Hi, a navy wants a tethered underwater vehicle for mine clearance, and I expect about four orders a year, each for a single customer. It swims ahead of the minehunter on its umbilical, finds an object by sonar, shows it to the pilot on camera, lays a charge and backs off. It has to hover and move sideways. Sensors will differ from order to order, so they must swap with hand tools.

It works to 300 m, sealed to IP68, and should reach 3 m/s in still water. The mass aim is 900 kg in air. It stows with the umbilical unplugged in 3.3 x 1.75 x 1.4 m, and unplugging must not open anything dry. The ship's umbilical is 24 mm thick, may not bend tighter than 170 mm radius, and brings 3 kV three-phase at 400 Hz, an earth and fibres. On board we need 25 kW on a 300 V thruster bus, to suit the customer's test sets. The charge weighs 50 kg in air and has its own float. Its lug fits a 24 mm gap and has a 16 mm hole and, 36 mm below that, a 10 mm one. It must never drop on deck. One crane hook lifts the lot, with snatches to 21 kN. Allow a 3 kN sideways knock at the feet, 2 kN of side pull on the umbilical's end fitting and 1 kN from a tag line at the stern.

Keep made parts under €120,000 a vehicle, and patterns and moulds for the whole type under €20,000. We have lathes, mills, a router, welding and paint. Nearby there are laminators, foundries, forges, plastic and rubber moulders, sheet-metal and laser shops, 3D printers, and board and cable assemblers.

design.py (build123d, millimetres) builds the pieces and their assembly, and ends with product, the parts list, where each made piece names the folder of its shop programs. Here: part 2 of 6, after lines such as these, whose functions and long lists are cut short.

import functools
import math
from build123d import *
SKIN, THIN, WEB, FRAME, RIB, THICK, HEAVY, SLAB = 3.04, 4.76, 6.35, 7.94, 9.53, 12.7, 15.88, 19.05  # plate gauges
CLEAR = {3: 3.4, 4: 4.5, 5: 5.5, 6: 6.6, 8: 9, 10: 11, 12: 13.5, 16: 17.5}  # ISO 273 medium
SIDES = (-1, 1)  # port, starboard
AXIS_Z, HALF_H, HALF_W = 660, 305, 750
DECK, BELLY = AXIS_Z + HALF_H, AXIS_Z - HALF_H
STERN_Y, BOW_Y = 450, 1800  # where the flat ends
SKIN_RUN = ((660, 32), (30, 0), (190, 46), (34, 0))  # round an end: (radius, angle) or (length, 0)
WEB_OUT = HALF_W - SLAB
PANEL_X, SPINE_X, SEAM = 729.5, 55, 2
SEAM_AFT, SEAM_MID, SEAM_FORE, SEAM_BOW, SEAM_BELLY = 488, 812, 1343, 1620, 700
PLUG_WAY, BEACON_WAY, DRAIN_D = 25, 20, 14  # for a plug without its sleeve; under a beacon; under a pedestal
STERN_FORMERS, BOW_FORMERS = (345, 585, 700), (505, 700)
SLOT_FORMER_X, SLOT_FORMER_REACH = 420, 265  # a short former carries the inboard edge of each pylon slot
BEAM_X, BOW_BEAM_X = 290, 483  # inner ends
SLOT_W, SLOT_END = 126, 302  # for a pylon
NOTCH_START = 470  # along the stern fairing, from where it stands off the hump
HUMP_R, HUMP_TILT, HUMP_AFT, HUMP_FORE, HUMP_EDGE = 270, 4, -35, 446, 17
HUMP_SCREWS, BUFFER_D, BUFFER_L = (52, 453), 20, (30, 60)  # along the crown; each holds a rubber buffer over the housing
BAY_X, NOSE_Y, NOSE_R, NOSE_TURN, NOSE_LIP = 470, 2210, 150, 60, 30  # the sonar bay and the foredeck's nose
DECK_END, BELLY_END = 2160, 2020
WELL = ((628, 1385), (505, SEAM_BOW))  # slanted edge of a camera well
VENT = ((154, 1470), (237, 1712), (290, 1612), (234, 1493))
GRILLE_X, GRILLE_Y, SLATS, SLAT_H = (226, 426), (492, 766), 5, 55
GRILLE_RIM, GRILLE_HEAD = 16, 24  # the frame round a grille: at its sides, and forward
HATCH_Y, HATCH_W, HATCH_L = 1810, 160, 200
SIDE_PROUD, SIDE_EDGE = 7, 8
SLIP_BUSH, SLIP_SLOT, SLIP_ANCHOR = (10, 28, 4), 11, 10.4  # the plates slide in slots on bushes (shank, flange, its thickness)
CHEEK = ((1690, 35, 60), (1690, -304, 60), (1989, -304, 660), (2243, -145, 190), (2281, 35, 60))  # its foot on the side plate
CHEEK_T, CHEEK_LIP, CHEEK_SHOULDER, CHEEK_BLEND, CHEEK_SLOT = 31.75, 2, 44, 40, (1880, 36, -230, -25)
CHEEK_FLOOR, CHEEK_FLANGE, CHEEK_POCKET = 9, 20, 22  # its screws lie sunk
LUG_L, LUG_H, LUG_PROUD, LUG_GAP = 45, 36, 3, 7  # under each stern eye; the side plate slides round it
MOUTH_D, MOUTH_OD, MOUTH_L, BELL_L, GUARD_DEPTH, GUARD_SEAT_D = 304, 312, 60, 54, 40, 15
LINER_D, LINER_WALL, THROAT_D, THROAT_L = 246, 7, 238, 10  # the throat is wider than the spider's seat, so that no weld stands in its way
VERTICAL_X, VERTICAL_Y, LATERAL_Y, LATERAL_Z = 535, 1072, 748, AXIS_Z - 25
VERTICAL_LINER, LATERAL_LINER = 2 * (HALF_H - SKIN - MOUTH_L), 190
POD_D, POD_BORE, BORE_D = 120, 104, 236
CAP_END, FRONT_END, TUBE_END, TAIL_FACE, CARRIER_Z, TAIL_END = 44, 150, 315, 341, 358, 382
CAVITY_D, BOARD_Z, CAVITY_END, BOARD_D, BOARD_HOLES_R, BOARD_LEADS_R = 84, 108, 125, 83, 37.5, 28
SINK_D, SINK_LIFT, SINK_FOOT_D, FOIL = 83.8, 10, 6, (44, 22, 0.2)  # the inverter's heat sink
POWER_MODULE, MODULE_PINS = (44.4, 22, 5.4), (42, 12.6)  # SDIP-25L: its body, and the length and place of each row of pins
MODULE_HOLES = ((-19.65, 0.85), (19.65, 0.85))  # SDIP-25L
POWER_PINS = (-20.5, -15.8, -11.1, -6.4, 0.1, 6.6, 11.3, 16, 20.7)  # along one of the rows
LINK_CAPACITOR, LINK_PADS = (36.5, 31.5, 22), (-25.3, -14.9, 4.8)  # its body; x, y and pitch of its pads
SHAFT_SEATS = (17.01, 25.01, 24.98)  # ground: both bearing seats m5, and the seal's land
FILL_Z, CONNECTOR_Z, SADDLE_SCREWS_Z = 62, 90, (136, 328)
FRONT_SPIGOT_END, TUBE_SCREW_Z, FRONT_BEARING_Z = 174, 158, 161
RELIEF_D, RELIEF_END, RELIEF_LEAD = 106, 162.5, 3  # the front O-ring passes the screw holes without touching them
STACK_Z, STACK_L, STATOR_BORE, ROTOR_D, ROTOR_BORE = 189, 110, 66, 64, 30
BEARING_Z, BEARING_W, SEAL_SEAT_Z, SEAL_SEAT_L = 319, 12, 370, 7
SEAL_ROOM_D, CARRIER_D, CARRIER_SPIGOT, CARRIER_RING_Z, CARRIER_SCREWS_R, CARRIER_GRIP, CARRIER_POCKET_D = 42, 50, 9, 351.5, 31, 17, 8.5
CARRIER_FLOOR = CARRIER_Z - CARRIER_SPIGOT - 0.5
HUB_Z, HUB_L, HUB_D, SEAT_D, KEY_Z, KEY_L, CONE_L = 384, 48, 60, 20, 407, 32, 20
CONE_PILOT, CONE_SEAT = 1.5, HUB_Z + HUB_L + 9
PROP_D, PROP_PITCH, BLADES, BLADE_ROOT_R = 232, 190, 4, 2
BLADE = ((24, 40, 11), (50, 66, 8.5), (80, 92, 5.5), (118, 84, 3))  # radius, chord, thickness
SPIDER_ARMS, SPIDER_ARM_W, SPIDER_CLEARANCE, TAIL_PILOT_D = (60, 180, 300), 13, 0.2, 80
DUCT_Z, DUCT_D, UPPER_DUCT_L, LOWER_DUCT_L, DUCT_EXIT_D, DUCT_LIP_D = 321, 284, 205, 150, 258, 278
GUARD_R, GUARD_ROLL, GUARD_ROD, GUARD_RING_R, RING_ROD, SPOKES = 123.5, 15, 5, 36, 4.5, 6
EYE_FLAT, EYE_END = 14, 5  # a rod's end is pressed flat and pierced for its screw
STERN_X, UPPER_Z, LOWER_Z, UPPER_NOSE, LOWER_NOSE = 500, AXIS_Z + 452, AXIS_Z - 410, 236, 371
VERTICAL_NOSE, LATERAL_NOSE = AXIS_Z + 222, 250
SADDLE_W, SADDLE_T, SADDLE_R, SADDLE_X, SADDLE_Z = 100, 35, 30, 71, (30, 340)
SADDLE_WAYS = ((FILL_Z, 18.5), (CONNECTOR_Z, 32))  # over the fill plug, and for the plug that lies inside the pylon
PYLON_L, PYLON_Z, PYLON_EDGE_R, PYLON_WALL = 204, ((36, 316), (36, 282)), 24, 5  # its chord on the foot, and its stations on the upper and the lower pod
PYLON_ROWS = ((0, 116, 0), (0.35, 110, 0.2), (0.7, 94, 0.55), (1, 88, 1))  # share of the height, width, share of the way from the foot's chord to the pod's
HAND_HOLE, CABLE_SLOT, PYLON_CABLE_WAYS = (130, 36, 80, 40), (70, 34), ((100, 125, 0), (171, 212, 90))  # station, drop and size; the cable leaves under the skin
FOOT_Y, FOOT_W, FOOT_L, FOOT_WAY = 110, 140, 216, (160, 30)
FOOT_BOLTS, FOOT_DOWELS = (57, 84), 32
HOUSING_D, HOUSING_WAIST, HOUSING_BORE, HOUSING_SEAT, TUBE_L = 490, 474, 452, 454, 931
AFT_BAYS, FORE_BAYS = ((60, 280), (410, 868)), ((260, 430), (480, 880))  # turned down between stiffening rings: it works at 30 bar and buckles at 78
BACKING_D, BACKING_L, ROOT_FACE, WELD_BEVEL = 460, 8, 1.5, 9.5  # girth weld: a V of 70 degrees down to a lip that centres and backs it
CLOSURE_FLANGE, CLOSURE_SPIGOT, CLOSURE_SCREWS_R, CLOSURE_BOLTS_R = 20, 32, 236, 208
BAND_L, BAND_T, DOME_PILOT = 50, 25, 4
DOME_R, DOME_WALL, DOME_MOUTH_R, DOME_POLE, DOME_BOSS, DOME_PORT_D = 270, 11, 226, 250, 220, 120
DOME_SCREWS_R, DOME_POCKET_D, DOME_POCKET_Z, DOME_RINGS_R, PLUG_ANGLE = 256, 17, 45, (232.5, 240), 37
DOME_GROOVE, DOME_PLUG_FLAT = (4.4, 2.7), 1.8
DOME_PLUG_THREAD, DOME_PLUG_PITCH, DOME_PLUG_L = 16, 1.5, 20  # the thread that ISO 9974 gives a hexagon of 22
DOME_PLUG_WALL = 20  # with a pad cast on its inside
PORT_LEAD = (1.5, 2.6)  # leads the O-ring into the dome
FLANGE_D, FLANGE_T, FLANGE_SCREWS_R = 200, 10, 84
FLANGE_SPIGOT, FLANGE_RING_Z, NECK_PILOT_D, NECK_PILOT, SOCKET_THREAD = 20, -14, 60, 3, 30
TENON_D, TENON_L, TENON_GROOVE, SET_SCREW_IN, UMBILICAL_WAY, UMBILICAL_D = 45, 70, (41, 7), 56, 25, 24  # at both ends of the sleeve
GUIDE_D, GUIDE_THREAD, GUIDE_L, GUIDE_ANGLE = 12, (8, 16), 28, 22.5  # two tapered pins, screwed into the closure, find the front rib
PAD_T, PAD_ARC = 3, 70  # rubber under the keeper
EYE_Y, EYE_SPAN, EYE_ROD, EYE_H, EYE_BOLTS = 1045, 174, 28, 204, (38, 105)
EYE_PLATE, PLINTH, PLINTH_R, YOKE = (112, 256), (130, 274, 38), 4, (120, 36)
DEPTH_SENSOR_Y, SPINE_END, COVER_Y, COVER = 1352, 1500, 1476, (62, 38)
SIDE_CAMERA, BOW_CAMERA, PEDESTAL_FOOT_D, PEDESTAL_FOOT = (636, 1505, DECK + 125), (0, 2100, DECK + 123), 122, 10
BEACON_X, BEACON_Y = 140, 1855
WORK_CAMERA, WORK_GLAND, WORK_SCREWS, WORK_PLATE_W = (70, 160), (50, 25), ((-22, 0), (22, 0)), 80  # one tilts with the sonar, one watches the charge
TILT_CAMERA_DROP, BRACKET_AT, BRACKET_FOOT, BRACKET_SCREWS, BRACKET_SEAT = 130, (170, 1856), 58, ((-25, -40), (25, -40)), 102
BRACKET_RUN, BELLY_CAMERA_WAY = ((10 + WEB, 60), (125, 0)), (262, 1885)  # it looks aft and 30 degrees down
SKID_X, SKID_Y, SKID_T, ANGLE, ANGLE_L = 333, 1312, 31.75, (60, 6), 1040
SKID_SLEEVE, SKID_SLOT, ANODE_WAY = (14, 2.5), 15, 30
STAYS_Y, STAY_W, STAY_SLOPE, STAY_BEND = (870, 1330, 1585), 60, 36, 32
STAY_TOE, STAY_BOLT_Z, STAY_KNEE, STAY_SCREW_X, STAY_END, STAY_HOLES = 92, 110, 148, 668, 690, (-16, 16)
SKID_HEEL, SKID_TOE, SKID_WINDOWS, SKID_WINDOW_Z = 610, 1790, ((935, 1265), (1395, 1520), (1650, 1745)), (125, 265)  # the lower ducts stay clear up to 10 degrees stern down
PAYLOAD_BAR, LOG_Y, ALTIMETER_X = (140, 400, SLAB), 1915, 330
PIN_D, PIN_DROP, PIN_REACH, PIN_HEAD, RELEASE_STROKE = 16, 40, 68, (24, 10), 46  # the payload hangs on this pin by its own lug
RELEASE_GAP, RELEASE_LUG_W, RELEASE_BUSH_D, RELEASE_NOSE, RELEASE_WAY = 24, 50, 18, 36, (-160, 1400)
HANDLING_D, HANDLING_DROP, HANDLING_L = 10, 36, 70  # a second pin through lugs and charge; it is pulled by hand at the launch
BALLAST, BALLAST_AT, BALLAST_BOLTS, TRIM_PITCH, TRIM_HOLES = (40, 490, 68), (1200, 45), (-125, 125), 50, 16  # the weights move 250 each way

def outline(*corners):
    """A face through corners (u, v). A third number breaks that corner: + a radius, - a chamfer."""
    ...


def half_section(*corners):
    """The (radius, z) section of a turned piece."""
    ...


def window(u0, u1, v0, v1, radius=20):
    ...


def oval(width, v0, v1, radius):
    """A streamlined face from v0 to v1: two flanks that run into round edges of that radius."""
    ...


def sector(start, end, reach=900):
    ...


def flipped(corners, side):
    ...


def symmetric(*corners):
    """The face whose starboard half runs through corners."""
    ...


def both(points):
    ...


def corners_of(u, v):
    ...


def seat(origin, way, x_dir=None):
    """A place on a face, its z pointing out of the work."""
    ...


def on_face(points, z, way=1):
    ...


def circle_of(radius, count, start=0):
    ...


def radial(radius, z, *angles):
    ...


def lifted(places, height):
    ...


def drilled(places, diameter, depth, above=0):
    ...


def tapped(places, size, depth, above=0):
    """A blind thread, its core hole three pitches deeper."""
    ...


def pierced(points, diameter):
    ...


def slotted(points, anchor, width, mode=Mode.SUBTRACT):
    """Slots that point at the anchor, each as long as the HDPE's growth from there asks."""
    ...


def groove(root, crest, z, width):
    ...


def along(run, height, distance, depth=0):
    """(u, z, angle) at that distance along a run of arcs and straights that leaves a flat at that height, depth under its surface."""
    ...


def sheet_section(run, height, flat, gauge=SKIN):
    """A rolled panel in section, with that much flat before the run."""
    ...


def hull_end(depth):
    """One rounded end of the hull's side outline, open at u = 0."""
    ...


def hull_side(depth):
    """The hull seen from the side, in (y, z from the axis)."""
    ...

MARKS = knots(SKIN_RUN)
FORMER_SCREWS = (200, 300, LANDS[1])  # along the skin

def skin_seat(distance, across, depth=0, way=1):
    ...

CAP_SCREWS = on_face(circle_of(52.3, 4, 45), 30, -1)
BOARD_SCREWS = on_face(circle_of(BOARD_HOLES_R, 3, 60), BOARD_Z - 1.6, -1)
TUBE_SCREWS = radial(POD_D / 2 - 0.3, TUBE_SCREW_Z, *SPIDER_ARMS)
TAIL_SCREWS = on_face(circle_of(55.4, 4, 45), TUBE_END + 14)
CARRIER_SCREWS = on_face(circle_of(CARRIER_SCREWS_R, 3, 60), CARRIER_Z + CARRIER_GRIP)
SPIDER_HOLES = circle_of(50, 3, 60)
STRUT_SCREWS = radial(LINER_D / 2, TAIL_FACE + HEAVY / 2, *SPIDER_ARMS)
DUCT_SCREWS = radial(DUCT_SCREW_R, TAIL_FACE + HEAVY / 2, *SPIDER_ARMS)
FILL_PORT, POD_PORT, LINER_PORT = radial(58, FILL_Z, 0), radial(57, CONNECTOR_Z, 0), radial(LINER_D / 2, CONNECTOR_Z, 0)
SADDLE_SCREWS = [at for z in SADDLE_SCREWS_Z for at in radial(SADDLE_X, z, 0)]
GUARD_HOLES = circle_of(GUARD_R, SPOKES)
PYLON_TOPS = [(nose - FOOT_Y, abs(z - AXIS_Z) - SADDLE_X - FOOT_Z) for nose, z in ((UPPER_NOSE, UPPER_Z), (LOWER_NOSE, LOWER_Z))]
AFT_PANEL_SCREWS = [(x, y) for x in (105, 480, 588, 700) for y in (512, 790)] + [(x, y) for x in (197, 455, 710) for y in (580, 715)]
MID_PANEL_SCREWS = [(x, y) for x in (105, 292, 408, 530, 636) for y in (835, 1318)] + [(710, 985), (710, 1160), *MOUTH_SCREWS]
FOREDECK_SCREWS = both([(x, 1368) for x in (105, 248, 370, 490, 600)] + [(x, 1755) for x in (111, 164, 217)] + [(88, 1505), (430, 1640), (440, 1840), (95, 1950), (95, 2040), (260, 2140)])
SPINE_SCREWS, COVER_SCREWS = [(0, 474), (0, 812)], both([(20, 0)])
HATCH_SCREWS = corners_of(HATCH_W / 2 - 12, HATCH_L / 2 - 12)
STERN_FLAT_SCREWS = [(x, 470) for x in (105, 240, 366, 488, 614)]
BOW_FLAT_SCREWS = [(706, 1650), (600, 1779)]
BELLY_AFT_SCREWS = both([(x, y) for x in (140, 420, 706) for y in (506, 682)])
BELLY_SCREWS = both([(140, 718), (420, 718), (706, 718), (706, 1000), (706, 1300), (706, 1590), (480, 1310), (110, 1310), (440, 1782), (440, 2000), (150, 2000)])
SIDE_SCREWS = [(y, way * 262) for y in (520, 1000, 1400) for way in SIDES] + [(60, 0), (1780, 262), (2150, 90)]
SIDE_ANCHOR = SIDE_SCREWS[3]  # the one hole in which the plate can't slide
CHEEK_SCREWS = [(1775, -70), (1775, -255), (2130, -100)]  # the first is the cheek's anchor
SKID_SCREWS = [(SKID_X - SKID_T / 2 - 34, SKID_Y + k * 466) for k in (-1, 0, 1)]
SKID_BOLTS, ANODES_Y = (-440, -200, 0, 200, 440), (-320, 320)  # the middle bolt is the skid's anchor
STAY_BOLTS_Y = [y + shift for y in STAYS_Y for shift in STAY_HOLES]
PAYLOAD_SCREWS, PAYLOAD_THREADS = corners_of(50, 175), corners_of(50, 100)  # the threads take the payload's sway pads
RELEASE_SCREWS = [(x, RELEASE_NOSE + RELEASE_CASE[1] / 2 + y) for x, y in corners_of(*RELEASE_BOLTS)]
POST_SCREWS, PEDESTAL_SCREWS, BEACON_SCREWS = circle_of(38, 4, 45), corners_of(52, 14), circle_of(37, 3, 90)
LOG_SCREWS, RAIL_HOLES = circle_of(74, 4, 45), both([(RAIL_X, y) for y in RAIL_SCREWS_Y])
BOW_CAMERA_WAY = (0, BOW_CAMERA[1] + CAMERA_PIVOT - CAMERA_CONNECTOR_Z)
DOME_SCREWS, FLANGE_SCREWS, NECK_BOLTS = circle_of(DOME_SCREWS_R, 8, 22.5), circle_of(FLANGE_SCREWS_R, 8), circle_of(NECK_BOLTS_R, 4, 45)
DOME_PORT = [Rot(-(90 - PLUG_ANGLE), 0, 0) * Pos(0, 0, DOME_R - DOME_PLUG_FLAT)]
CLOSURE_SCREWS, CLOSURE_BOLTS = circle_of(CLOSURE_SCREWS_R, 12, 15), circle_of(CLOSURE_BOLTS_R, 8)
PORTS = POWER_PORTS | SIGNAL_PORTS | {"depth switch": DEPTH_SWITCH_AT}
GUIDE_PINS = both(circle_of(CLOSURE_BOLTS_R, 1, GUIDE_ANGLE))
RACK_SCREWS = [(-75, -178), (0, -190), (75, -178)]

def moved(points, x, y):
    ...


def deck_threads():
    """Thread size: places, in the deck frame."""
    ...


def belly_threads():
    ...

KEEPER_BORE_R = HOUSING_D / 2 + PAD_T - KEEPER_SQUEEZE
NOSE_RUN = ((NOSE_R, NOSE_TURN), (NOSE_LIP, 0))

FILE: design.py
def make_slat():
    with BuildPart() as slat:
        with BuildSketch():
            Rectangle(GRILLE_Y[1] - GRILLE_Y[0], SLAT_H, align=(Align.MIN, Align.MAX))
            add(window(-24, GRILLE_Y[1] - GRILLE_Y[0] + 90, -SLAT_H, -SKIN - FRAME, 0))  # ears under the frame
        extrude(amount=THIN)
    return slat.part


def make_tunnel_mouth():
    """A smooth bell; the guard's spokes run into small seats deep in its wall."""
    bore, top = THROAT_D / 2, MOUTH_OD / 2
    with BuildPart() as mouth:
        with BuildSketch(Plane.XZ):
            with BuildLine():
                Polyline((MOUTH_D / 2, 0), (top - 0.5, 0), (top, -0.5), (top, -10), (bore + 18, -28), (bore + 15, -GUARD_DEPTH - 2), (bore + 9, 4 - MOUTH_L), (LINER_D / 2, -MOUTH_L), (bore, -MOUTH_L), (bore, -BELL_L))
                TangentArc((bore, -BELL_L), (MOUTH_D / 2, 0), tangent=(0, 1))
            make_face()
        revolve(axis=Axis.Z)
        drilled(on_face(GUARD_HOLES, -GUARD_DEPTH), GUARD_SEAT_D, 0, GUARD_DEPTH)
        tapped(on_face(GUARD_HOLES, -GUARD_DEPTH), 4, 12)
    return mouth.part


def liner(start, length):
    """Bored for the spider, which stops on its shoulder."""
    end, raw, throat = start + length, LINER_D / 2 - LINER_WALL, THROAT_D / 2
    with BuildPart() as tube:
        revolve(half_section((throat, start), (LINER_D / 2, start), (LINER_D / 2, end), (throat, end), (throat, end - THROAT_L), (BORE_D / 2, end - THROAT_L - 4), (BORE_D / 2, TAIL_FACE),
                             (raw, TAIL_FACE), (raw, start + THROAT_L)), Axis.Z)
        drilled(STRUT_SCREWS, CLEAR[6], LINER_WALL, 1)
    return tube.part


VERTICAL_LINER_Z = VERTICAL_NOSE - AXIS_Z - VERTICAL_LINER / 2  # stations where the liners begin
LATERAL_LINER_Z = WEB_OUT - MOUTH_L - LATERAL_LINER - LATERAL_NOSE


def make_vertical_liner():
    with BuildPart() as tube:
        add(liner(VERTICAL_LINER_Z, VERTICAL_LINER))
        drilled(LINER_PORT, PLUG_WAY, LINER_WALL + 2, 1)  # motor cable
    return tube.part


def make_lateral_liner():
    return liner(LATERAL_LINER_Z, LATERAL_LINER)


# ================================================================ skin
def round_grille(side, head, radius):
    """The corners of three sides round a grille, from the seam aft of it."""
    inner, outer, aft, fore = GRILLE_X[0] - side, GRILLE_X[1] + side, SEAM_AFT + SEAM / 2, GRILLE_Y[1] + head
    return [(inner, aft), (inner, fore, radius), (outer, fore, radius), (outer, aft)]


def make_grille_frame():
    with BuildPart() as frame:
        with BuildSketch():
            add(outline(*round_grille(GRILLE_RIM, GRILLE_HEAD, 2), *round_grille(1, 1, 2)[::-1]))
        extrude(amount=SKIN)
    return frame.part


def make_aft_panel():
    gap = SEAM / 2
    with BuildPart() as panel:
        with BuildSketch():
            add(outline((SPINE_X + SEAM, SEAM_AFT + gap), *round_grille(GRILLE_RIM + SEAM, GRILLE_HEAD + SEAM, 4),
                        (PANEL_X, SEAM_AFT + gap, 2), (PANEL_X, SEAM_MID - gap, 2), (SPINE_X + SEAM, SEAM_MID - gap, 2)))
            pierced(AFT_PANEL_SCREWS, CLEAR[5])
        extrude(amount=SKIN)
    return panel.part


def spine_edge(gap):
    """Where the spine widens round the plinth."""
    return [(SPINE_X + gap, EYE_Y - 185 - gap / 2), (102 + gap, EYE_Y - 140 - gap / 2), (102 + gap, EYE_Y + 140 + gap / 2), (SPINE_X + gap, EYE_Y + 185 + gap / 2)]


def make_mid_panel():
    gap = SEAM / 2
    with BuildPart() as panel:
        with BuildSketch():
            add(outline((SPINE_X + SEAM, SEAM_MID + gap, 2), *spine_edge(SEAM), (SPINE_X + SEAM, SEAM_FORE - gap, 2), (PANEL_X, SEAM_FORE - gap, 2), (PANEL_X, SEAM_MID + gap, 2)))
            pierced([(VERTICAL_X, VERTICAL_Y)], MOUTH_D + 2)
            pierced(MID_PANEL_SCREWS, CLEAR[5])
        extrude(amount=SKIN)
    return panel.part


def make_spine():
    with BuildPart() as spine:
        with BuildSketch():
            add(symmetric((SPINE_X, STERN_Y - 2, 2), *spine_edge(0), (SPINE_X, SPINE_END, 2)))
            add(window(-PLINTH[0] / 2 - 1, PLINTH[0] / 2 + 1, EYE_Y - PLINTH[1] / 2 - 1, EYE_Y + PLINTH[1] / 2 + 1, 1), mode=Mode.SUBTRACT)
            pierced([(0, DEPTH_SENSOR_Y)], 54)
            pierced(SPINE_SCREWS + moved(COVER_SCREWS, 0, COVER_Y), CLEAR[5])
        extrude(amount=SKIN)
    return spine.part


def make_spine_cover():
    with BuildPart() as cover:
        with BuildSketch():
            RectangleRounded(*COVER, 3)
            pierced(COVER_SCREWS, CLEAR[5])
        extrude(amount=SKIN)
    return cover.part


def make_foredeck():
    aft, half = SEAM_FORE + SEAM / 2, BAY_X + RIB
    with BuildPart() as deck:
        with BuildSketch():
            add(symmetric((SPINE_X + SEAM, SPINE_END + SEAM, 2), (SPINE_X + SEAM, aft, 2), (WELL[0][0], aft, 2), (*WELL[0], 10), (WELL[1][0], SEAM_BOW - 1, 2), (half, SEAM_BOW - 1, 2), (half, NOSE_Y)))
            add([outline(*flipped([(*c, 4) for c in VENT], side)) for side in SIDES], mode=Mode.SUBTRACT)
            add(window(-55, 55, HATCH_Y - 75, HATCH_Y + 75), mode=Mode.SUBTRACT)
            pierced(FOREDECK_SCREWS + moved(HATCH_SCREWS, 0, HATCH_Y) + both(moved(BEACON_SCREWS, BEACON_X, BEACON_Y)), CLEAR[5])
            pierced(deck_threads()[6], CLEAR[6])
            pierced(RAIL_HOLES, CLEAR[8])
            pierced(both([(BEACON_X, BEACON_Y)]), BEACON_WAY + 10)
            pierced([BOW_CAMERA_WAY], PLUG_WAY)
            pierced([BOW_CAMERA[:2]], DRAIN_D)
        extrude(amount=SKIN)
        extrude(Plane.YZ * Pos(NOSE_Y, 0) * sheet_section(NOSE_RUN, SKIN, 5), half, both=True)
    return deck.part


def make_hatch():
    with BuildPart() as hatch:
        with BuildSketch():
            RectangleRounded(HATCH_W, HATCH_L, 6)
            pierced(HATCH_SCREWS, CLEAR[5])
        extrude(amount=THIN)
    return hatch.part


def make_belly_aft_panel():
    with BuildPart() as panel:
        with BuildSketch():
            add(window(-PANEL_X, PANEL_X, SEAM_AFT + SEAM / 2, SEAM_BELLY - SEAM / 2, 2))
            with Locations(*both([(sum(GRILLE_X) / 2, (SEAM_AFT + SEAM_BELLY) / 2)])), GridLocations(50, 0, 4, 1):
                SlotOverall(130, 36, rotation=90, mode=Mode.SUBTRACT)
            pierced(BELLY_AFT_SCREWS, CLEAR[5])
        extrude(amount=SKIN)
    return panel.part


def make_belly_panel():
    with BuildPart() as panel:
        with BuildSketch():
            add(symmetric((PANEL_X, SEAM_BELLY + SEAM / 2, 2), (PANEL_X, SEAM_BOW - 1, 2), (BAY_X + RIB, SEAM_BOW - 1, 2), (BAY_X + RIB, BELLY_END, 2)))
            pierced(both([(VERTICAL_X, VERTICAL_Y)]), MOUTH_D + 2)
            pierced([(0, LOG_Y)], 176)
            pierced([(ALTIMETER_X, LOG_Y)], 54)
            pierced([RELEASE_WAY, BELLY_CAMERA_WAY], PLUG_WAY)
            pierced(BELLY_SCREWS, CLEAR[5])
            for size in (6, 8, 10):
                pierced(belly_threads()[size], CLEAR[size])
        extrude(amount=SKIN)
    return panel.part


def hump_half_width(distance):
    """How far out the stern fairing's underside meets the hump."""
    u, z, _ = along(SKIN_RUN, HALF_H, distance, SKIN)
    tilt = math.radians(HUMP_TILT)
    above = z * math.cos(tilt) - (STERN_Y - u - HUMP_AFT) * math.sin(tilt)
    return math.sqrt(max((HUMP_R + 0.1) ** 2 - above**2, 0))


def stern_fairing_screws(side):
    """In the end's own (u, z, -x)."""
    rolled = [skin_seat(s, -side * x) for x in (SLOT_FORMER_X, *STERN_FORMERS) for s in FORMER_SCREWS[x != STERN_FORMERS[-1]:]]
    return rolled + [seat((STERN_Y - y, HALF_H, -side * x), (0, 1, 0), (0, 0, 1)) for x, y in STERN_FLAT_SCREWS]


def make_stern_fairing(side, slot_y=SLOT_END):
    start = next(s for s in range(400) if hump_half_width(s) > SPINE_X + SEAM - 6)
    marks = [start + (MARKS[-1] - start) * (k / 24) ** 1.5 for k in range(25)]
    edge = [skin_seat(s, -side * hump_half_width(s)) for s in marks]
    cuts = [at * Wire.make_polygon([(0, 0, 4), (side * 260, 0, 4), (side * 260, 0, -SKIN - 4), (0, 0, -SKIN - 4)]) for at in [*edge, edge[-1] * Pos(0, 12, 0)]]
    slot_end = next(s for s in range(400) if STERN_Y - along(SKIN_RUN, HALF_H, s)[0] < slot_y)
    with BuildPart() as fairing:
        extrude(Pos(0, 0, -side * (SPINE_X + SEAM)) * sheet_section(SKIN_RUN, HALF_H, SEAM_AFT - SEAM / 2 - STERN_Y), PANEL_X - SPINE_X - SEAM, dir=(0, 0, -side))
        add(Solid.make_loft(cuts), mode=Mode.SUBTRACT)  # round the hump
        with Locations(skin_seat(slot_end, -side * STERN_X) * Pos(0, 0, 10)):
            Box(SLOT_W, 500, 300, align=(Align.CENTER, Align.MIN, Align.MAX), mode=Mode.SUBTRACT)
        with Locations(skin_seat(NOTCH_START, 0) * Pos(0, 0, 10)):
            Box(2 * BEAM_X, 200, 100, align=(Align.CENTER, Align.MIN, Align.MAX), mode=Mode.SUBTRACT)
        drilled(stern_fairing_screws(side), CLEAR[5], SKIN + 1, 1)
    return fairing.part


HUMP_SEATS = [seat((0, HUMP_R, z), (0, 1, 0), (1, 0, 0)) for z in HUMP_SCREWS]


def make_hump():
    """A half shell about its own z, which points forward and a little up; y is its crown."""
    length = (HUMP_FORE - HUMP_AFT) / math.cos(math.radians(HUMP_TILT))
    with BuildPart() as hump:
        with BuildSketch():
            Circle(HUMP_R)
            Circle(HUMP_R - SKIN, mode=Mode.SUBTRACT)
            add(sector(HUMP_EDGE, 180 - HUMP_EDGE), mode=Mode.INTERSECT)
        extrude(amount=length + 30)
        for z, keep in ((0, Keep.TOP), (length, Keep.BOTTOM)):
            split(bisect_by=Plane((0, 0, z), z_dir=(0, -math.sin(math.radians(HUMP_TILT)), math.cos(math.radians(HUMP_TILT)))), keep=keep)
        drilled(HUMP_SEATS, CLEAR[5], SKIN + 1, 1)
    return hump.part


def bow_fairing_screws(side):
    return [skin_seat(s, side * x) for x in BOW_FORMERS for s in FORMER_SCREWS[1:]] + [seat((y - BOW_Y, HALF_H, side * x), (0, 1, 0), (0, 0, 1)) for x, y in BOW_FLAT_SCREWS]


def make_bow_fairing(side):
    inner = BAY_X + RIB + SEAM
    with BuildPart() as fairing:
        extrude(Pos(0, 0, side * inner) * sheet_section(SKIN_RUN, HALF_H, BOW_Y - SEAM_BOW - 1), PANEL_X - inner, dir=(0, 0, side))
        drilled(bow_fairing_screws(side), CLEAR[5], SKIN + 1, 1)
    return fairing.part


STERN_TIP = STERN_Y - max(edge.bounding_box().max.X for edge in hull_end(-SIDE_PROUD))


def side_plate_shape():
    with BuildSketch() as shape:
        add(hull_side(-SIDE_PROUD))
        pierced([(LATERAL_Y, LATERAL_Z - AXIS_Z)], MOUTH_D)
        slotted([hole for hole in SIDE_SCREWS + CHEEK_SCREWS if hole != SIDE_ANCHOR], SIDE_ANCHOR, SLIP_SLOT)
        pierced([SIDE_ANCHOR], SLIP_ANCHOR)
    return shape.face()


def lug_notch():
    return window(STERN_TIP - 30, STERN_TIP - LUG_PROUD + LUG_L + LUG_GAP, -LUG_H / 2 - LUG_GAP, LUG_H / 2 + LUG_GAP, 8)


def make_side_plate():
    with BuildPart() as plate:
        extrude(side_plate_shape(), SLAB)
        fillet(plate.edges().filter_by(Plane.XY).filter_by(lambda edge: edge.length > (100 if edge.is_closed else 25)), SIDE_EDGE)
        extrude(lug_notch(), SLAB, mode=Mode.SUBTRACT)
    return plate.part


def make_stern_lug():
    """Welded on the side web, it takes the stern eye's pull into the frame."""
    with BuildPart() as lug:
        with BuildSketch():
            add(window(0, LUG_L, -LUG_H / 2, LUG_H / 2, 4))
        extrude(amount=SLAB)
        tapped([seat((0, 0, SLAB / 2), (-1, 0, 0))], 10, 28)
    return lug.part


def cheek_slot():
    y, width, low, high = CHEEK_SLOT
    return window(y - width / 2, y + width / 2, low, high, 10)


def cheek_seats(anchor, width):
    """A round hole at the anchor, and slots that point at it."""
    with BuildSketch() as seats:
        with Locations(CHEEK_SCREWS[0]):
            Circle(anchor / 2)
        slotted(CHEEK_SCREWS[1:], CHEEK_SCREWS[0], width, Mode.ADD)
    return seats.sketch


def make_cheek(side):
    """The bow's side swells here, and runs out into the side plate all round."""
    with BuildPart() as cheek:
        extrude(outline(*CHEEK), CHEEK_T)
        crown = cheek.faces().sort_by(Axis.Z)[-1]
        chamfer(crown.edges(), CHEEK_SHOULDER, CHEEK_T - CHEEK_LIP, reference=crown)
        fillet(cheek.faces().sort_by(Axis.Z)[-1].edges(), CHEEK_BLEND)
        extrude(cheek_slot(), CHEEK_T, mode=Mode.SUBTRACT)
        extrude(cheek_seats(SLIP_ANCHOR, SLIP_SLOT), CHEEK_T, mode=Mode.SUBTRACT)
        extrude(Pos(0, 0, CHEEK_FLOOR) * cheek_seats(CHEEK_POCKET, CHEEK_POCKET), CHEEK_T, mode=Mode.SUBTRACT)
        if side < 0:
            mirror(about=Plane.XZ, mode=Mode.REPLACE)
    return cheek.part


def make_slip_bush(grip, flange=SLIP_BUSH[1]):
    """The screw is tightened on the bush, not on the plastic."""
    shank, _, rim = SLIP_BUSH
    with BuildPart() as bush:
        revolve(half_section((CLEAR[6] / 2, -grip), (shank / 2, -grip, -0.3), (shank / 2, 0), (flange / 2, 0), (flange / 2, rim, -2), (CLEAR[6] / 2, rim)), Axis.Z)
    return bush.part


SKID_TOP = BELLY - ANGLE[1]
SKID_BOLT_Z = BELLY - 36


def make_skid():
    half = ANGLE_L / 2
    with BuildPart() as skid:
        with BuildSketch():
            add(outline((-half - 20, BELLY, 5), (SKID_HEEL - SKID_Y, 0, 25), (SKID_TOE - SKID_Y, 0, 90), (half + 50, BELLY, 5)))
            add([window(a - SKID_Y, b - SKID_Y, *SKID_WINDOW_Z, 40) for a, b in SKID_WINDOWS], mode=Mode.SUBTRACT)
            pierced([(0, SKID_BOLT_Z)], SKID_SLEEVE[0] + 0.4)
            for row, z in (([y for y in SKID_BOLTS if y], SKID_BOLT_Z), ([y - SKID_Y for y in STAY_BOLTS_Y], STAY_BOLT_Z)):
                slotted([(y, z) for y in row], (0, z), SKID_SLOT)
            pierced([(y, SKID_BOLT_Z) for y in ANODES_Y], ANODE_WAY)  # the anodes' bolts bear on the angle alone
            with Locations((BALLAST_AT[0] - SKID_Y, BALLAST_AT[1])), GridLocations(TRIM_PITCH, 0, TRIM_HOLES, 1):
                Circle(CLEAR[10] / 2, mode=Mode.SUBTRACT)
        extrude(amount=SKID_T)
    return skid.part


def make_skid_angle():
    leg, wall = ANGLE
    with BuildPart() as angle:
        with BuildSketch(Plane.XZ):
            add(outline((0, 0), (leg, 0), (leg, wall), (wall, wall), (wall, leg), (0, leg)))
        extrude(amount=ANGLE_L / 2, both=True)
        drilled(on_face([(SKID_X - SKID_T / 2 - x, y - SKID_Y) for x, y in SKID_SCREWS], wall), CLEAR[10], wall)
        drilled([seat((wall, y, BELLY - SKID_BOLT_Z), (1, 0, 0)) for y in SKID_BOLTS + ANODES_Y], CLEAR[8], wall)
    return angle.part


def make_skid_sleeve():
    outside, wall = SKID_SLEEVE
    with BuildPart() as sleeve:
        with BuildSketch():
            Circle(outside / 2)
            Circle(outside / 2 - wall, mode=Mode.SUBTRACT)
        extrude(amount=-SKID_T)
    return sleeve.part


STAY_X, STAY_TOP = SKID_X + (SKID_T + THICK) / 2, BELLY - THICK / 2
STAY_PATH = ((STAY_X, STAY_TOE), (STAY_X, STAY_KNEE), (STAY_X + (STAY_TOP - STAY_KNEE) / math.tan(math.radians(STAY_SLOPE)), STAY_TOP), (STAY_END, STAY_TOP))


def make_skid_stay():
    """It braces the foot of a skid to the edge of the belly, and lies edge-on to the flow."""
    with BuildPart() as stay:
        with BuildLine(Plane.XZ):
            FilletPolyline(*STAY_PATH, radius=STAY_BEND)
        with BuildSketch(Plane.XY.offset(STAY_TOE)), Locations((STAY_X, 0)):
            Rectangle(THICK, STAY_W)
        sweep()
        drilled([seat((STAY_X + THICK / 2, y, STAY_BOLT_Z), (1, 0, 0)) for y in STAY_HOLES], CLEAR[8], THICK)
        drilled(on_face([(STAY_SCREW_X, y) for y in STAY_HOLES], BELLY), CLEAR[8], THICK)
    return stay.part


def bracket_seat(across, depth):
    """On the sloping leg of the belly camera's bracket, looking aft and down."""
    u, z, turn = along(BRACKET_RUN, 0, BRACKET_SEAT, depth)
    return seat((across, u, z), (0, -math.sin(turn), -math.cos(turn)), (1, 0, 0))


def make_camera_bracket():
    with BuildPart() as bracket:
        extrude(Plane.YZ * sheet_section(BRACKET_RUN, 0, BRACKET_FOOT, WEB), WORK_PLATE_W / 2, both=True)
        drilled(on_face(BRACKET_SCREWS, 0) + [bracket_seat(x, WEB) for x, _ in WORK_SCREWS], CLEAR[6], WEB)
    return bracket.part


def make_payload_mount():
    with BuildPart() as bar:
        with BuildSketch():
            Rectangle(*PAYLOAD_BAR[:2])
            pierced(PAYLOAD_SCREWS, CLEAR[8])
            pierced(PAYLOAD_THREADS, 12)
            pierced(RELEASE_SCREWS, 6)
        extrude(amount=-PAYLOAD_BAR[2])
    return bar.part

def make_release_lug():
    half = RELEASE_LUG_W / 2
    with BuildPart() as lug:
        with BuildSketch():
            add(outline((-half, PIN_DROP), (-half, -HANDLING_DROP - 20, half), (half, -HANDLING_DROP - 20, half), (half, PIN_DROP)))
            pierced([(0, -HANDLING_DROP)], HANDLING_D + 0.2)
            pierced([(0, 0)], RELEASE_BUSH_D)
        extrude(amount=HEAVY)
    return lug.part


# ================================================================ thruster
POD_R, SPIGOT_R, RING_ROOT = POD_D / 2, POD_BORE / 2 - 0.04, 50.5  # O-rings 101 x 2
DIAPHRAGM_Z, CAP_FLOOR, SPRING_D, SPRING_WIRE, SPRING_L = CAP_END + 3.3, 12, 40, 2.5, 25
PISTON_R, ROLL_R, PISTON_BACK = 32, 38, CAP_FLOOR + SPRING_L
FLUSH_D, FLUSH_R = 7, 27  # the spring's chamber floods, drains and is rinsed through these


def make_nose_cap():
    with BuildPart() as cap:
        revolve(half_section((5, 0, -0.5), (POD_R, 0, 20), (POD_R, CAP_END, -0.5), (47.45, CAP_END), (47.45, DIAPHRAGM_Z, -0.5), (ROLL_R, DIAPHRAGM_Z, 1.5), (ROLL_R, CAP_FLOOR, 2), (5, CAP_FLOOR)), Axis.Z)
        drilled(CAP_SCREWS, CLEAR[4], CAP_END - 30)
        drilled(CAP_SCREWS, 7.4, 0, 30)
        drilled(on_face(circle_of(FLUSH_R, 4), CAP_FLOOR), FLUSH_D, CAP_FLOOR)
    return cap.part


def make_piston():
    """It floats 8 each way, 31 ml of oil. For filling, a screw in the stem draws it flush with the nose."""
    with BuildPart() as piston:
        revolve(half_section((0, 0), (4.6, 0, -0.5), (4.6, PISTON_BACK - 4, 0.5), (17.3, PISTON_BACK - 4, -0.8), (17.3, PISTON_BACK), (PISTON_R, PISTON_BACK, -0.5), (PISTON_R, DIAPHRAGM_Z, 1), (0, DIAPHRAGM_Z)), Axis.Z)
        tapped(on_face([(0, 0)], 0, -1), 4, 10)
    return piston.part


def make_compensator_spring():
    with BuildPart() as spring:
        revolve(Plane.XZ * window(SPRING_D / 2 - SPRING_WIRE, SPRING_D / 2, 0, SPRING_L, 0), Axis.Z)
    return spring.part


def make_front_housing():
    end, bore, pilot, step = FRONT_SPIGOT_END, CAVITY_D / 2, RELIEF_D / 2 - 0.1, RELIEF_END - 0.5
    with BuildPart() as housing:
        revolve(half_section((47.5, CAP_END, -0.5), (POD_R, CAP_END, -0.5), (POD_R, FRONT_END, -0.5), (pilot, FRONT_END), (pilot, step, -0.5), (SPIGOT_R, step), *groove(RING_ROOT, SPIGOT_R, 167, 2.65), (SPIGOT_R, end, -0.8),
                             (20, end, -0.5), (20, FRONT_BEARING_Z - 1), (15, FRONT_BEARING_Z - 1), (15, CAVITY_END), (34, CAVITY_END, 1), (34, BOARD_Z), (bore, BOARD_Z), (bore, CAP_END + 5, 1), (47.5, CAP_END + 5)), Axis.Z)
        tapped(lifted(CAP_SCREWS, 30 - CAP_END), 4, 10)
        tapped(lifted(BOARD_SCREWS, -1.6), 3, 8)
        tapped(radial(pilot, TUBE_SCREW_Z, *SPIDER_ARMS), 5, 11, 1)
        tapped(radial(POD_R, SADDLE_SCREWS_Z[0], 0), 8, 16, 1)
        drilled(on_face([(0, side * BOARD_LEADS_R) for side in SIDES], end), 9, end - CAVITY_END)  # phase and Hall leads
        for port, thread, face in ((FILL_PORT, 10, 17), (POD_PORT, 16, 28)):
            drilled(port, face, 0, 4)
            drilled(port, thread, 19)
    return housing.part


def make_motor_tube():
    bore, step = POD_BORE / 2, FRONT_SPIGOT_END + 2
    with BuildPart() as tube:
        revolve(half_section((RELIEF_D / 2, FRONT_END, -0.8), (POD_R, FRONT_END, -0.5), (POD_R, TUBE_END, -0.5), (bore, TUBE_END, -0.8), (bore, STACK_Z), (bore - 2, STACK_Z), (bore - 2, step), (bore, step),
                             (bore, RELIEF_END + RELIEF_LEAD), (RELIEF_D / 2, RELIEF_END)), Axis.Z)
        tapped(lifted(TAIL_SCREWS, -14), 4, 13)
        with Locations(*TUBE_SCREWS):
            CounterSinkHole(CLEAR[5] / 2, 5.6, 10, 90)
    return tube.part


def make_tail_housing():
    start, pilot, shoulder = STACK_Z + STACK_L + 0.5, TAIL_PILOT_D / 2 - 0.05, BEARING_Z + 2 * BEARING_W
    with BuildPart() as tail:
        revolve(half_section((48, start), (SPIGOT_R, start, -0.8), *groove(RING_ROOT, SPIGOT_R, 306, 2.65), (SPIGOT_R, TUBE_END), (POD_R, TUBE_END, -0.5), (POD_R, TAIL_FACE, -0.5), (pilot, TAIL_FACE),
                             (pilot, CARRIER_Z, -0.5), (CARRIER_D / 2, CARRIER_Z, -0.8), (CARRIER_D / 2, CARRIER_FLOOR), (SEAL_ROOM_D / 2, CARRIER_FLOOR),
                             (SEAL_ROOM_D / 2, shoulder), (23.5, shoulder), *groove(24.75, 23.5, BEARING_Z - 1.85, 1.85)[::-1], (23.5, TUBE_END - 1, -0.5), (48, TUBE_END - 1)), Axis.Z)
        drilled(TAIL_SCREWS, CLEAR[4], 14)
        drilled(TAIL_SCREWS, 7.4, 0, TAIL_FACE - TUBE_END - 14)
        tapped(on_face(SPIDER_HOLES, TAIL_FACE), 6, 14)
        tapped(lifted(CARRIER_SCREWS, -CARRIER_GRIP), 4, 12)
        tapped(radial(POD_R, SADDLE_SCREWS_Z[1], 0), 8, 16, 1)
    return tail.part


def make_seal_carrier():
    """It comes off behind the propeller with the seal's seat, and the seal then slides off the shaft; the motor stays shut."""
    start, spigot, rim, room, floor = CARRIER_Z - CARRIER_SPIGOT, CARRIER_D / 2 - 0.04, TAIL_PILOT_D / 2 - 0.05, SEAL_ROOM_D / 2, SEAL_SEAT_Z + SEAL_SEAT_L
    with BuildPart() as carrier:
        revolve(half_section((room, start, -0.5), (spigot, start, -0.8), *groove(CARRIER_D / 2 - 1.5, spigot, CARRIER_RING_Z, 2.65), (spigot, CARRIER_Z), (rim, CARRIER_Z, -0.5), (rim, CARRIER_Z + 6, 10),
                             (HUB_D / 2 + 1, TAIL_END, 1), (14, TAIL_END, -0.5), (14, floor), (20, floor), (20, SEAL_SEAT_Z, -0.5), (room, SEAL_SEAT_Z)), Axis.Z)
        drilled(CARRIER_SCREWS, CLEAR[4], CARRIER_GRIP)
        drilled(CARRIER_SCREWS, CARRIER_POCKET_D, 0, TAIL_END - CARRIER_Z - CARRIER_GRIP)
    return carrier.part


def make_shaft(stock=0):
    """stock: what the lathe leaves on the seats for the grinder."""
    front, rear, seal = [round(d) / 2 + stock if stock else d / 2 for d in SHAFT_SEATS]
    collar, land, clip, end = STACK_Z + STACK_L, ROTOR_BORE / 2 - 0.015, BEARING_Z + 2 * BEARING_W, HUB_Z + HUB_L - 2
    with BuildPart() as shaft:
        revolve(half_section((0, FRONT_BEARING_Z), (front, FRONT_BEARING_Z, -0.8 - stock), (front, FRONT_BEARING_Z + BEARING_W), (11, FRONT_BEARING_Z + BEARING_W), (11, STACK_Z - 3), (land, STACK_Z - 3, -1), (land, collar), (17, collar, -0.5),
                             (17, collar + 5, -0.5), (15, collar + 5), (15, BEARING_Z), (rear, BEARING_Z), (rear, clip), (11.95, clip), (11.95, clip + 1.3), (seal, clip + 1.3), (seal, HUB_Z, -0.5 - stock),
                             (SEAT_D / 2 - 0.015, HUB_Z), (SEAT_D / 2 - 0.015, end, -0.8), (0, end)), Axis.Z)
        tapped(on_face([(0, 0)], end), 8, 16)
        with BuildSketch(Plane.YZ.offset(SEAT_D / 2 - 3.5)), Locations((0, KEY_Z - 4)):
            SlotOverall(KEY_L, 6, rotation=90)  # DIN 6885 A
        extrude(amount=5, mode=Mode.SUBTRACT)
    return shaft.part


def blade_section(radius, chord, thickness, hand, land=1.6):
    """A lens on the pitch line, the same ahead and astern."""
    slope = PROP_PITCH / (2 * math.pi * radius)
    half = chord / 2 / math.hypot(1, slope)
    at = lambda y, up: Vector(radius, y, HUB_Z + HUB_L / 2 + hand * slope * y + up)
    backs = [Edge.make_bezier(at(-half, way * land / 2), at(0, way * (thickness * math.hypot(1, slope) - land / 2)), at(half, way * land / 2)) for way in SIDES]
    return Wire([backs[0], Edge.make_line(backs[0] @ 1, backs[1] @ 1), backs[1], Edge.make_line(backs[1] @ 0, backs[0] @ 0)])


def propeller_casting(hand, stock=0):
    with BuildPart() as casting:
        blade = Solid.make_loft([blade_section(*row, hand) for row in BLADE])
        with PolarLocations(0, BLADES, 45):
            add(blade)
        with Locations((0, 0, HUB_Z + HUB_L / 2)):
            Cylinder(PROP_D / 2, 2 * HUB_L, mode=Mode.INTERSECT)
            Cylinder(HUB_D / 2, HUB_L + 2 * stock)
        on_hub = lambda p: abs(math.hypot(p.X, p.Y) - HUB_D / 2) < 0.01 and HUB_Z + 1 < p.Z < HUB_Z + HUB_L - 1
        fillet(casting.edges().filter_by(lambda edge: on_hub(edge @ 0) and on_hub(edge @ 1)), BLADE_ROOT_R)
    return casting.part


def make_propeller(hand):
    with BuildPart() as propeller:
        add(propeller_casting(hand))
        revolve(half_section((0, HUB_Z), (SEAT_D / 2 + 0.4, HUB_Z), (SEAT_D / 2, HUB_Z + 0.4), (SEAT_D / 2, HUB_Z + HUB_L), (0, HUB_Z + HUB_L)), Axis.Z, mode=Mode.SUBTRACT)
        extrude(Pos(0, 0, HUB_Z) * window(0, SEAT_D / 2 + 2.8, -3, 3, 0), HUB_L, mode=Mode.SUBTRACT)  # DIN 6885
    return propeller.part


def make_hub_cone():
    start, pilot = HUB_Z + HUB_L, SEAT_D / 2 - 0.05
    with BuildPart() as cone:
        revolve(half_section((4.5, start - CONE_PILOT), (pilot, start - CONE_PILOT, -0.3), (pilot, start), (HUB_D / 2, start, -0.5), (HUB_D / 2, start + 10, 8), (15, start + CONE_L, 8),
                             (7, start + CONE_L), (7, CONE_SEAT), (4.5, CONE_SEAT)), Axis.Z)
    return cone.part


def make_spider(stock=0):
    """stock: what the laser leaves on the tips for the mill."""
    with BuildPart() as spider:
        with BuildSketch(Plane.XY.offset(TAIL_FACE)):
            Circle(POD_R)
            with PolarLocations(0, 3, SPIDER_ARMS[0]):
                Rectangle(BORE_D, SPIDER_ARM_W, align=(Align.MIN, Align.CENTER))
            Circle(BORE_D / 2 - SPIDER_CLEARANCE + stock, mode=Mode.INTERSECT)
            Circle(TAIL_PILOT_D / 2 + 0.1, mode=Mode.SUBTRACT)
            pierced(SPIDER_HOLES, CLEAR[6])
        extrude(amount=HEAVY)
        tapped(lifted(STRUT_SCREWS, (BORE_D - LINER_D) / 2), 6, 19, stock)
    return spider.part


def duct(length, *tail):
    bore, crown = BORE_D / 2, DUCT_D / 2
    with BuildPart() as nozzle:
        revolve(half_section((bore, DUCT_Z + 13, 10), (bore + 12, DUCT_Z, 5), (crown, DUCT_Z, 8), (crown, DUCT_Z + 45, 200), *tail, (bore, DUCT_Z + length, -0.5)), Axis.Z)
        with Locations(*DUCT_SCREWS):
            CounterSinkHole(CLEAR[6] / 2, 6.72, crown - bore + 2, 90)
        tapped([Rot(0, 0, 90 - GUARD_ROLL) * at for at in on_face(GUARD_HOLES, DUCT_Z + length)], 4, 13)
    return nozzle.part


def make_upper_duct():
    end = DUCT_Z + UPPER_DUCT_L
    return duct(UPPER_DUCT_L, (DUCT_EXIT_D / 2 - 1, end - 34, 4), (DUCT_LIP_D / 2, end - 12, 4), (DUCT_LIP_D / 2, end, 4))


def make_lower_duct():
    return duct(LOWER_DUCT_L, (DUCT_EXIT_D / 2, DUCT_Z + LOWER_DUCT_L, -0.5))


ROD_FLAT = (1.96 * GUARD_ROD, 0.4 * GUARD_ROD)  # wide and thick, as pressed
CHORD_TURN, CROSS_ROD_X, CROSS_ROD_TURN, CROSS_ROD_L = 34, -101, -42, 180  # the short chord ends on the long one; a plain rod lies across both
SPOKE_L, LONG_CHORD_L = GUARD_R + EYE_END - GUARD_RING_R - RING_ROD / 2, 2 * (GUARD_R + EYE_END)
SHORT_CHORD_L = EYE_END + round(-GUARD_HOLES[4][1] / math.sin(math.radians(CHORD_TURN)) - GUARD_ROD / 2 * math.tan(math.radians(CHORD_TURN / 2)), 1)


def make_guard_rod(length, both_ends=False):
    """Round rod along x that lies on z = 0, with its first eye on the origin."""
    neck, middle = EYE_FLAT - EYE_END, length / 2 - EYE_END
    with BuildPart() as rod:
        with BuildSketch(Plane.YZ.offset(neck)) as flat:
            Rectangle(*ROD_FLAT, align=(Align.CENTER, Align.MIN))
        with BuildSketch(Plane.YZ.offset(neck + 1.2 * GUARD_ROD)) as full:
            Circle(GUARD_ROD / 2, align=(Align.CENTER, Align.MIN))
        loft()
        extrude(flat.sketch, -EYE_FLAT)
        extrude(full.sketch, (length / 2 if both_ends else length) - EYE_FLAT - 1.2 * GUARD_ROD)
        drilled(on_face([(0, 0)], GUARD_ROD), CLEAR[4], GUARD_ROD)
        if both_ends:
            mirror(about=Plane.YZ.offset(middle))
    return rod.part


def make_short_chord():
    """Its tip is ground to lie along the long chord."""
    turn = math.radians(CHORD_TURN)
    with BuildPart() as rod:
        add(make_guard_rod(SHORT_CHORD_L))
        split(bisect_by=Plane((SHORT_CHORD_L - EYE_END - 0.02, -GUARD_ROD / 2, 0), z_dir=(math.sin(turn), math.cos(turn), 0)), keep=Keep.BOTTOM)
    return rod.part


def make_cross_rod():
    with BuildPart() as rod:
        with BuildSketch(Plane.YZ.offset(-EYE_END)):
            Circle(GUARD_ROD / 2)
        extrude(amount=CROSS_ROD_L)
    return rod.part


def make_guard_ring():
    with BuildPart() as hub:
        with Locations((0, 0, GUARD_ROD / 2)):
            Torus(GUARD_RING_R, RING_ROD / 2)
    return hub.part


def make_saddle():
    """The pylon's head: its flanks rise into the pod's."""
    with BuildPart() as saddle:
        with BuildSketch(Plane.YZ.offset(SADDLE_X)):
            add(oval(SADDLE_W, *SADDLE_Z, SADDLE_R))
        extrude(amount=-SADDLE_T)
        with Locations((0, 0, TUBE_END)):
            Cylinder(POD_R, 2 * TUBE_END, mode=Mode.SUBTRACT)
        drilled(SADDLE_SCREWS, CLEAR[8], SADDLE_T)
        for station, diameter in SADDLE_WAYS:
            drilled(radial(SADDLE_X, station, 0), diameter, SADDLE_T)
    return saddle.part


def pylon_section(k, row, wall=0):
    """k: 0 above the hull, 1 below."""
    (nose, height), (rise, width, share) = PYLON_TOPS[k], row
    aft, fore = [(1 - share) * side * PYLON_L / 2 + share * (nose - station) for side, station in zip(SIDES, PYLON_Z[k][::-1])]
    return Pos(0, 0, rise * height) * oval(width - 2 * wall, aft + wall, fore - wall, PYLON_EDGE_R - wall)


def pylon_body(k, wall=0):
    return Solid.make_loft([pylon_section(k, row, wall).outer_wire() for row in PYLON_ROWS])


def pylon_openings(k):
    """Cored across the pylon, with draft: the hand hole for plug and saddle screw, and the cable's way out."""
    (nose, height), (station, drop, *hand), (y, z, turn) = PYLON_TOPS[k], HAND_HOLE, PYLON_CABLE_WAYS[k]
    slot = lambda length, width, less: window(less - length / 2, length / 2 - less, less - width / 2, width / 2 - less, width / 2 - less - 1).outer_wire()
    return [Solid.make_loft([Plane.YZ.offset(side * reach) * (at * slot(*size, abs(side) * reach / 25)) for side in (-1, 0, 1)], ruled=True)
            for at, size, reach in ((Pos(nose - station, height - drop), hand, 70), (Pos(y, z) * Rot(0, 0, turn), CABLE_SLOT, 50))]


def make_pylon(k):
    """A hollow, streamlined casting that fills the slot in the hull and sweeps out to the pod's length."""
    with BuildPart() as pylon:
        add(pylon_body(k))
        add(pylon_body(k, PYLON_WALL), mode=Mode.SUBTRACT)
        add(pylon_openings(k), mode=Mode.SUBTRACT)
    return pylon.part


def make_pylon_foot():
    with BuildPart() as foot:
        with BuildSketch():
            RectangleRounded(FOOT_W, FOOT_L, 12)
            SlotOverall(*FOOT_WAY, rotation=90, mode=Mode.SUBTRACT)  # floods the pylon
            pierced(corners_of(*FOOT_BOLTS), CLEAR[10])
            pierced(both([(FOOT_DOWELS, 0)]), 8.1)
        extrude(amount=THICK)
    return foot.part


def make_driver_board():
    with BuildPart() as board:
        with BuildSketch():
            Circle(BOARD_D / 2)
            pierced(both([(22, -23)]), 4)  # the oil passes
            pierced([(x, -BOARD_LEADS_R) for x in (-7.8, 0, 7.8)], 2.2)  # the phase leads
            pierced([(x, -MODULE_PINS[1]) for x in POWER_PINS], 1.5)
            pierced([(LINK_PADS[0], LINK_PADS[1] + way * LINK_PADS[2] / 2) for way in SIDES], 1.6)
            pierced(circle_of(BOARD_HOLES_R, 3, 60), 3.2)
        extrude(amount=1.6)
    return board.part


def make_heat_sink():
    """The power module is screwed to it, and it passes the module's 75 W through 0.1 of oil to the housing's wall. It stands on the board on three feet."""
    with BuildPart() as sink:
        with BuildSketch():
            Circle(SINK_D / 2)
            add(outline((23, -8, 3), (50, -8), (50, 28), (3.5, 28, 3), (3.5, 17, 3), (23, 17)), mode=Mode.SUBTRACT)  # plugs and regulator
            add(window(-34, -23, -20, 12, 3), mode=Mode.SUBTRACT)  # snubber, and the link capacitor's leads
        extrude(amount=THICK)
        with BuildSketch(), PolarLocations(BOARD_HOLES_R, 3, 60):
            Circle(SINK_FOOT_D / 2)
        extrude(amount=-SINK_LIFT)
        drilled(on_face(circle_of(BOARD_HOLES_R, 3, 60), THICK), CLEAR[3], THICK + SINK_LIFT)
        tapped(on_face(MODULE_HOLES, 0, -1), 3, 8)
    return sink.part


# ================================================================ pressure housing
def bays(spans):
    crest, root = HOUSING_D / 2, HOUSING_WAIST / 2
    return [corner for start, end in spans for corner in ((crest, start), (root, start + 14, 10), (root, end - 14, 10), (crest, end))]


def make_aft_tube(stock=0):
    """stock: left on the seal face until the band is welded on."""
    bore, lip, end = HOUSING_BORE / 2, BACKING_D / 2, TUBE_L + stock
    with BuildPart() as tube:
        revolve(half_section((bore, -BACKING_L), (lip, -BACKING_L, -0.5), (lip, 0), (lip + ROOT_FACE, 0), (HOUSING_D / 2, WELD_BEVEL), *bays(AFT_BAYS), (HOUSING_D / 2, end, -1 - stock), (bore, end)), Axis.Z)
    return tube.part


def make_fore_tube():
    step, recess = TUBE_L - CLOSURE_SPIGOT - 4, BACKING_D / 2 + 0.1
    with BuildPart() as tube:
        revolve(half_section((HOUSING_BORE / 2, BACKING_L + 0.5), (recess, BACKING_L + 0.5), (recess, 0), (BACKING_D / 2 + ROOT_FACE, 0), (HOUSING_D / 2, WELD_BEVEL), *bays(FORE_BAYS),
                             (HOUSING_D / 2, TUBE_L, -1), (HOUSING_SEAT / 2 + 1.5, TUBE_L), (HOUSING_SEAT / 2, TUBE_L - 4), (HOUSING_SEAT / 2, step), (HOUSING_BORE / 2, step - 3)), Axis.Z)
        tapped(on_face(CLOSURE_SCREWS, TUBE_L), 8, 17)
    return tube.part


BAND_R = HOUSING_D / 2 + 0.1 + BAND_T / 2


def make_band():
    with BuildPart() as band:
        with BuildSketch():
            Circle(BAND_R + BAND_T / 2)
            Circle(BAND_R - BAND_T / 2, mode=Mode.SUBTRACT)
        extrude(amount=-BAND_L)
        tapped(on_face(DOME_SCREWS, 0), 8, 22)
    return band.part


def dome_room():
    """The hollow, inside a thick rim and pole; its mouth has 2 degrees of draft."""
    draft = math.tan(math.radians(2))
    with BuildPart() as room:
        with BuildSketch(Plane.XZ):
            Circle(DOME_R - DOME_WALL)
            add(outline((0, -10), (DOME_MOUTH_R + 10 * draft, -10), (DOME_MOUTH_R - DOME_BOSS * draft, DOME_BOSS), (0, DOME_BOSS)), mode=Mode.INTERSECT)
        revolve(axis=Axis.Z)
        drilled(DOME_PORT, DOME_R, DOME_PLUG_WALL)  # pad for the plug's thread
    return room.part


def dome_casting(stock=0):
    with BuildPart() as shell:
        with BuildSketch(Plane.XZ):
            Circle(DOME_R)
            add(window(0, DOME_R + 1, 0, DOME_POLE + stock, 0), mode=Mode.INTERSECT)
            if stock:
                add(window(0, DOME_R, -stock, 0, 0))
        revolve(axis=Axis.Z)
        add(dome_room(), mode=Mode.SUBTRACT)
    return shell.part


def dome_pocket():
    """A screw's pocket, open to the outside."""
    with BuildSketch() as pocket:
        SlotCenterPoint((DOME_SCREWS_R + 8, 0), (DOME_SCREWS_R, 0), DOME_POCKET_D)
    return pocket.face()


def make_dome():
    with BuildPart() as dome:
        add(dome_casting())
        drilled(on_face([(0, 0)], 0, -1), HOUSING_D + 0.2, DOME_PILOT)
        for radius in DOME_RINGS_R:  # O-rings of 3.53
            revolve(Plane.XZ * window(radius - DOME_GROOVE[0] / 2, radius + DOME_GROOVE[0] / 2, 0, DOME_PILOT + DOME_GROOVE[1], 0), Axis.Z, mode=Mode.SUBTRACT)
        drilled(on_face(DOME_SCREWS, DOME_POCKET_Z), CLEAR[8], DOME_POCKET_Z)
        with BuildSketch(Plane.XY.offset(DOME_POCKET_Z)), PolarLocations(0, len(DOME_SCREWS), 180 / len(DOME_SCREWS)):
            add(dome_pocket())
        extrude(amount=DOME_R, mode=Mode.SUBTRACT)
        port, (flare, lead) = DOME_PORT_D / 2, PORT_LEAD
        revolve(half_section((0, DOME_BOSS), (port, DOME_BOSS), (port, DOME_POLE - lead), (port + flare, DOME_POLE), (0, DOME_POLE)), Axis.Z, mode=Mode.SUBTRACT)
        tapped(on_face(FLANGE_SCREWS, DOME_POLE), 8, 17)
        drilled(DOME_PORT, 80, 0, 5)
        drilled(DOME_PORT, DOME_PLUG_THREAD, 30)
    return dome.part


CLOSURE_GROOVES = (-CLOSURE_FLANGE - 14.4, -CLOSURE_FLANGE - 26.4)  # O-rings of 5.33


def make_closure():
    spigot, back = HOUSING_SEAT / 2 - 0.05, -CLOSURE_FLANGE - CLOSURE_SPIGOT
    with BuildPart() as closure:
        revolve(half_section((0, back), (spigot, back, -1.5), *[c for z in CLOSURE_GROOVES[::-1] for c in groove(HOUSING_SEAT / 2 - 4.2, spigot, z, 6.4)], (spigot, -CLOSURE_FLANGE),
                             (HOUSING_D / 2, -CLOSURE_FLANGE, -0.5), (HOUSING_D / 2, 0, -0.5), (0, 0)), Axis.Z)
        drilled(on_face(CLOSURE_SCREWS, 0), CLEAR[8], CLOSURE_FLANGE)
        tapped(on_face(CLOSURE_BOLTS, 0), 10, 24)
        tapped(on_face(GUIDE_PINS, 0), GUIDE_THREAD[0], GUIDE_THREAD[1] + 4)
        drilled(on_face(flipped(PORTS.values(), -1), 0), 16, -back)
        tapped(on_face(RACK_SCREWS, back, -1), 8, 16)
    return closure.part


def make_keeper_pad():
    with BuildPart() as pad:
        with BuildSketch():
            Circle(KEEPER_BORE_R)
            Circle(KEEPER_BORE_R - PAD_T, mode=Mode.SUBTRACT)
            add(sector(90 - PAD_ARC / 2, 90 + PAD_ARC / 2), mode=Mode.INTERSECT)
        extrude(amount=RIB)
    return pad.part


def make_umbilical_flange():
    """It shuts the dome and carries the socket, so that the umbilical comes off with the housing sealed."""
    spigot, floor = DOME_PORT_D / 2 - 0.05, FLANGE_T - NECK_PILOT
    with BuildPart() as flange:
        revolve(half_section((SOCKET_THREAD / 2, -FLANGE_SPIGOT), (spigot, -FLANGE_SPIGOT, -1), *groove(DOME_PORT_D / 2 - 2.3, spigot, FLANGE_RING_Z, 4.15), (spigot, 0), (FLANGE_D / 2, 0, -0.5), (FLANGE_D / 2, FLANGE_T, 3),
                             (NECK_PILOT_D / 2, FLANGE_T, -0.5), (NECK_PILOT_D / 2, floor), (SOCKET_THREAD / 2, floor)), Axis.Z)
        drilled(on_face(FLANGE_SCREWS, FLANGE_T), CLEAR[8], FLANGE_T)
        tapped(on_face(NECK_BOLTS, FLANGE_T), 10, 17)
    return flange.part


def tenon(root):
    """The corners of a spigot for the sleeve, from its root; a set screw stands in its groove."""
    radius, (floor, width) = TENON_D / 2 - 0.04, TENON_GROOVE
    return [(radius, root, 2), *groove(floor / 2, radius, root + SET_SCREW_IN - width / 2, width), (radius, root + TENON_L, -1), (UMBILICAL_WAY / 2, root + TENON_L)]
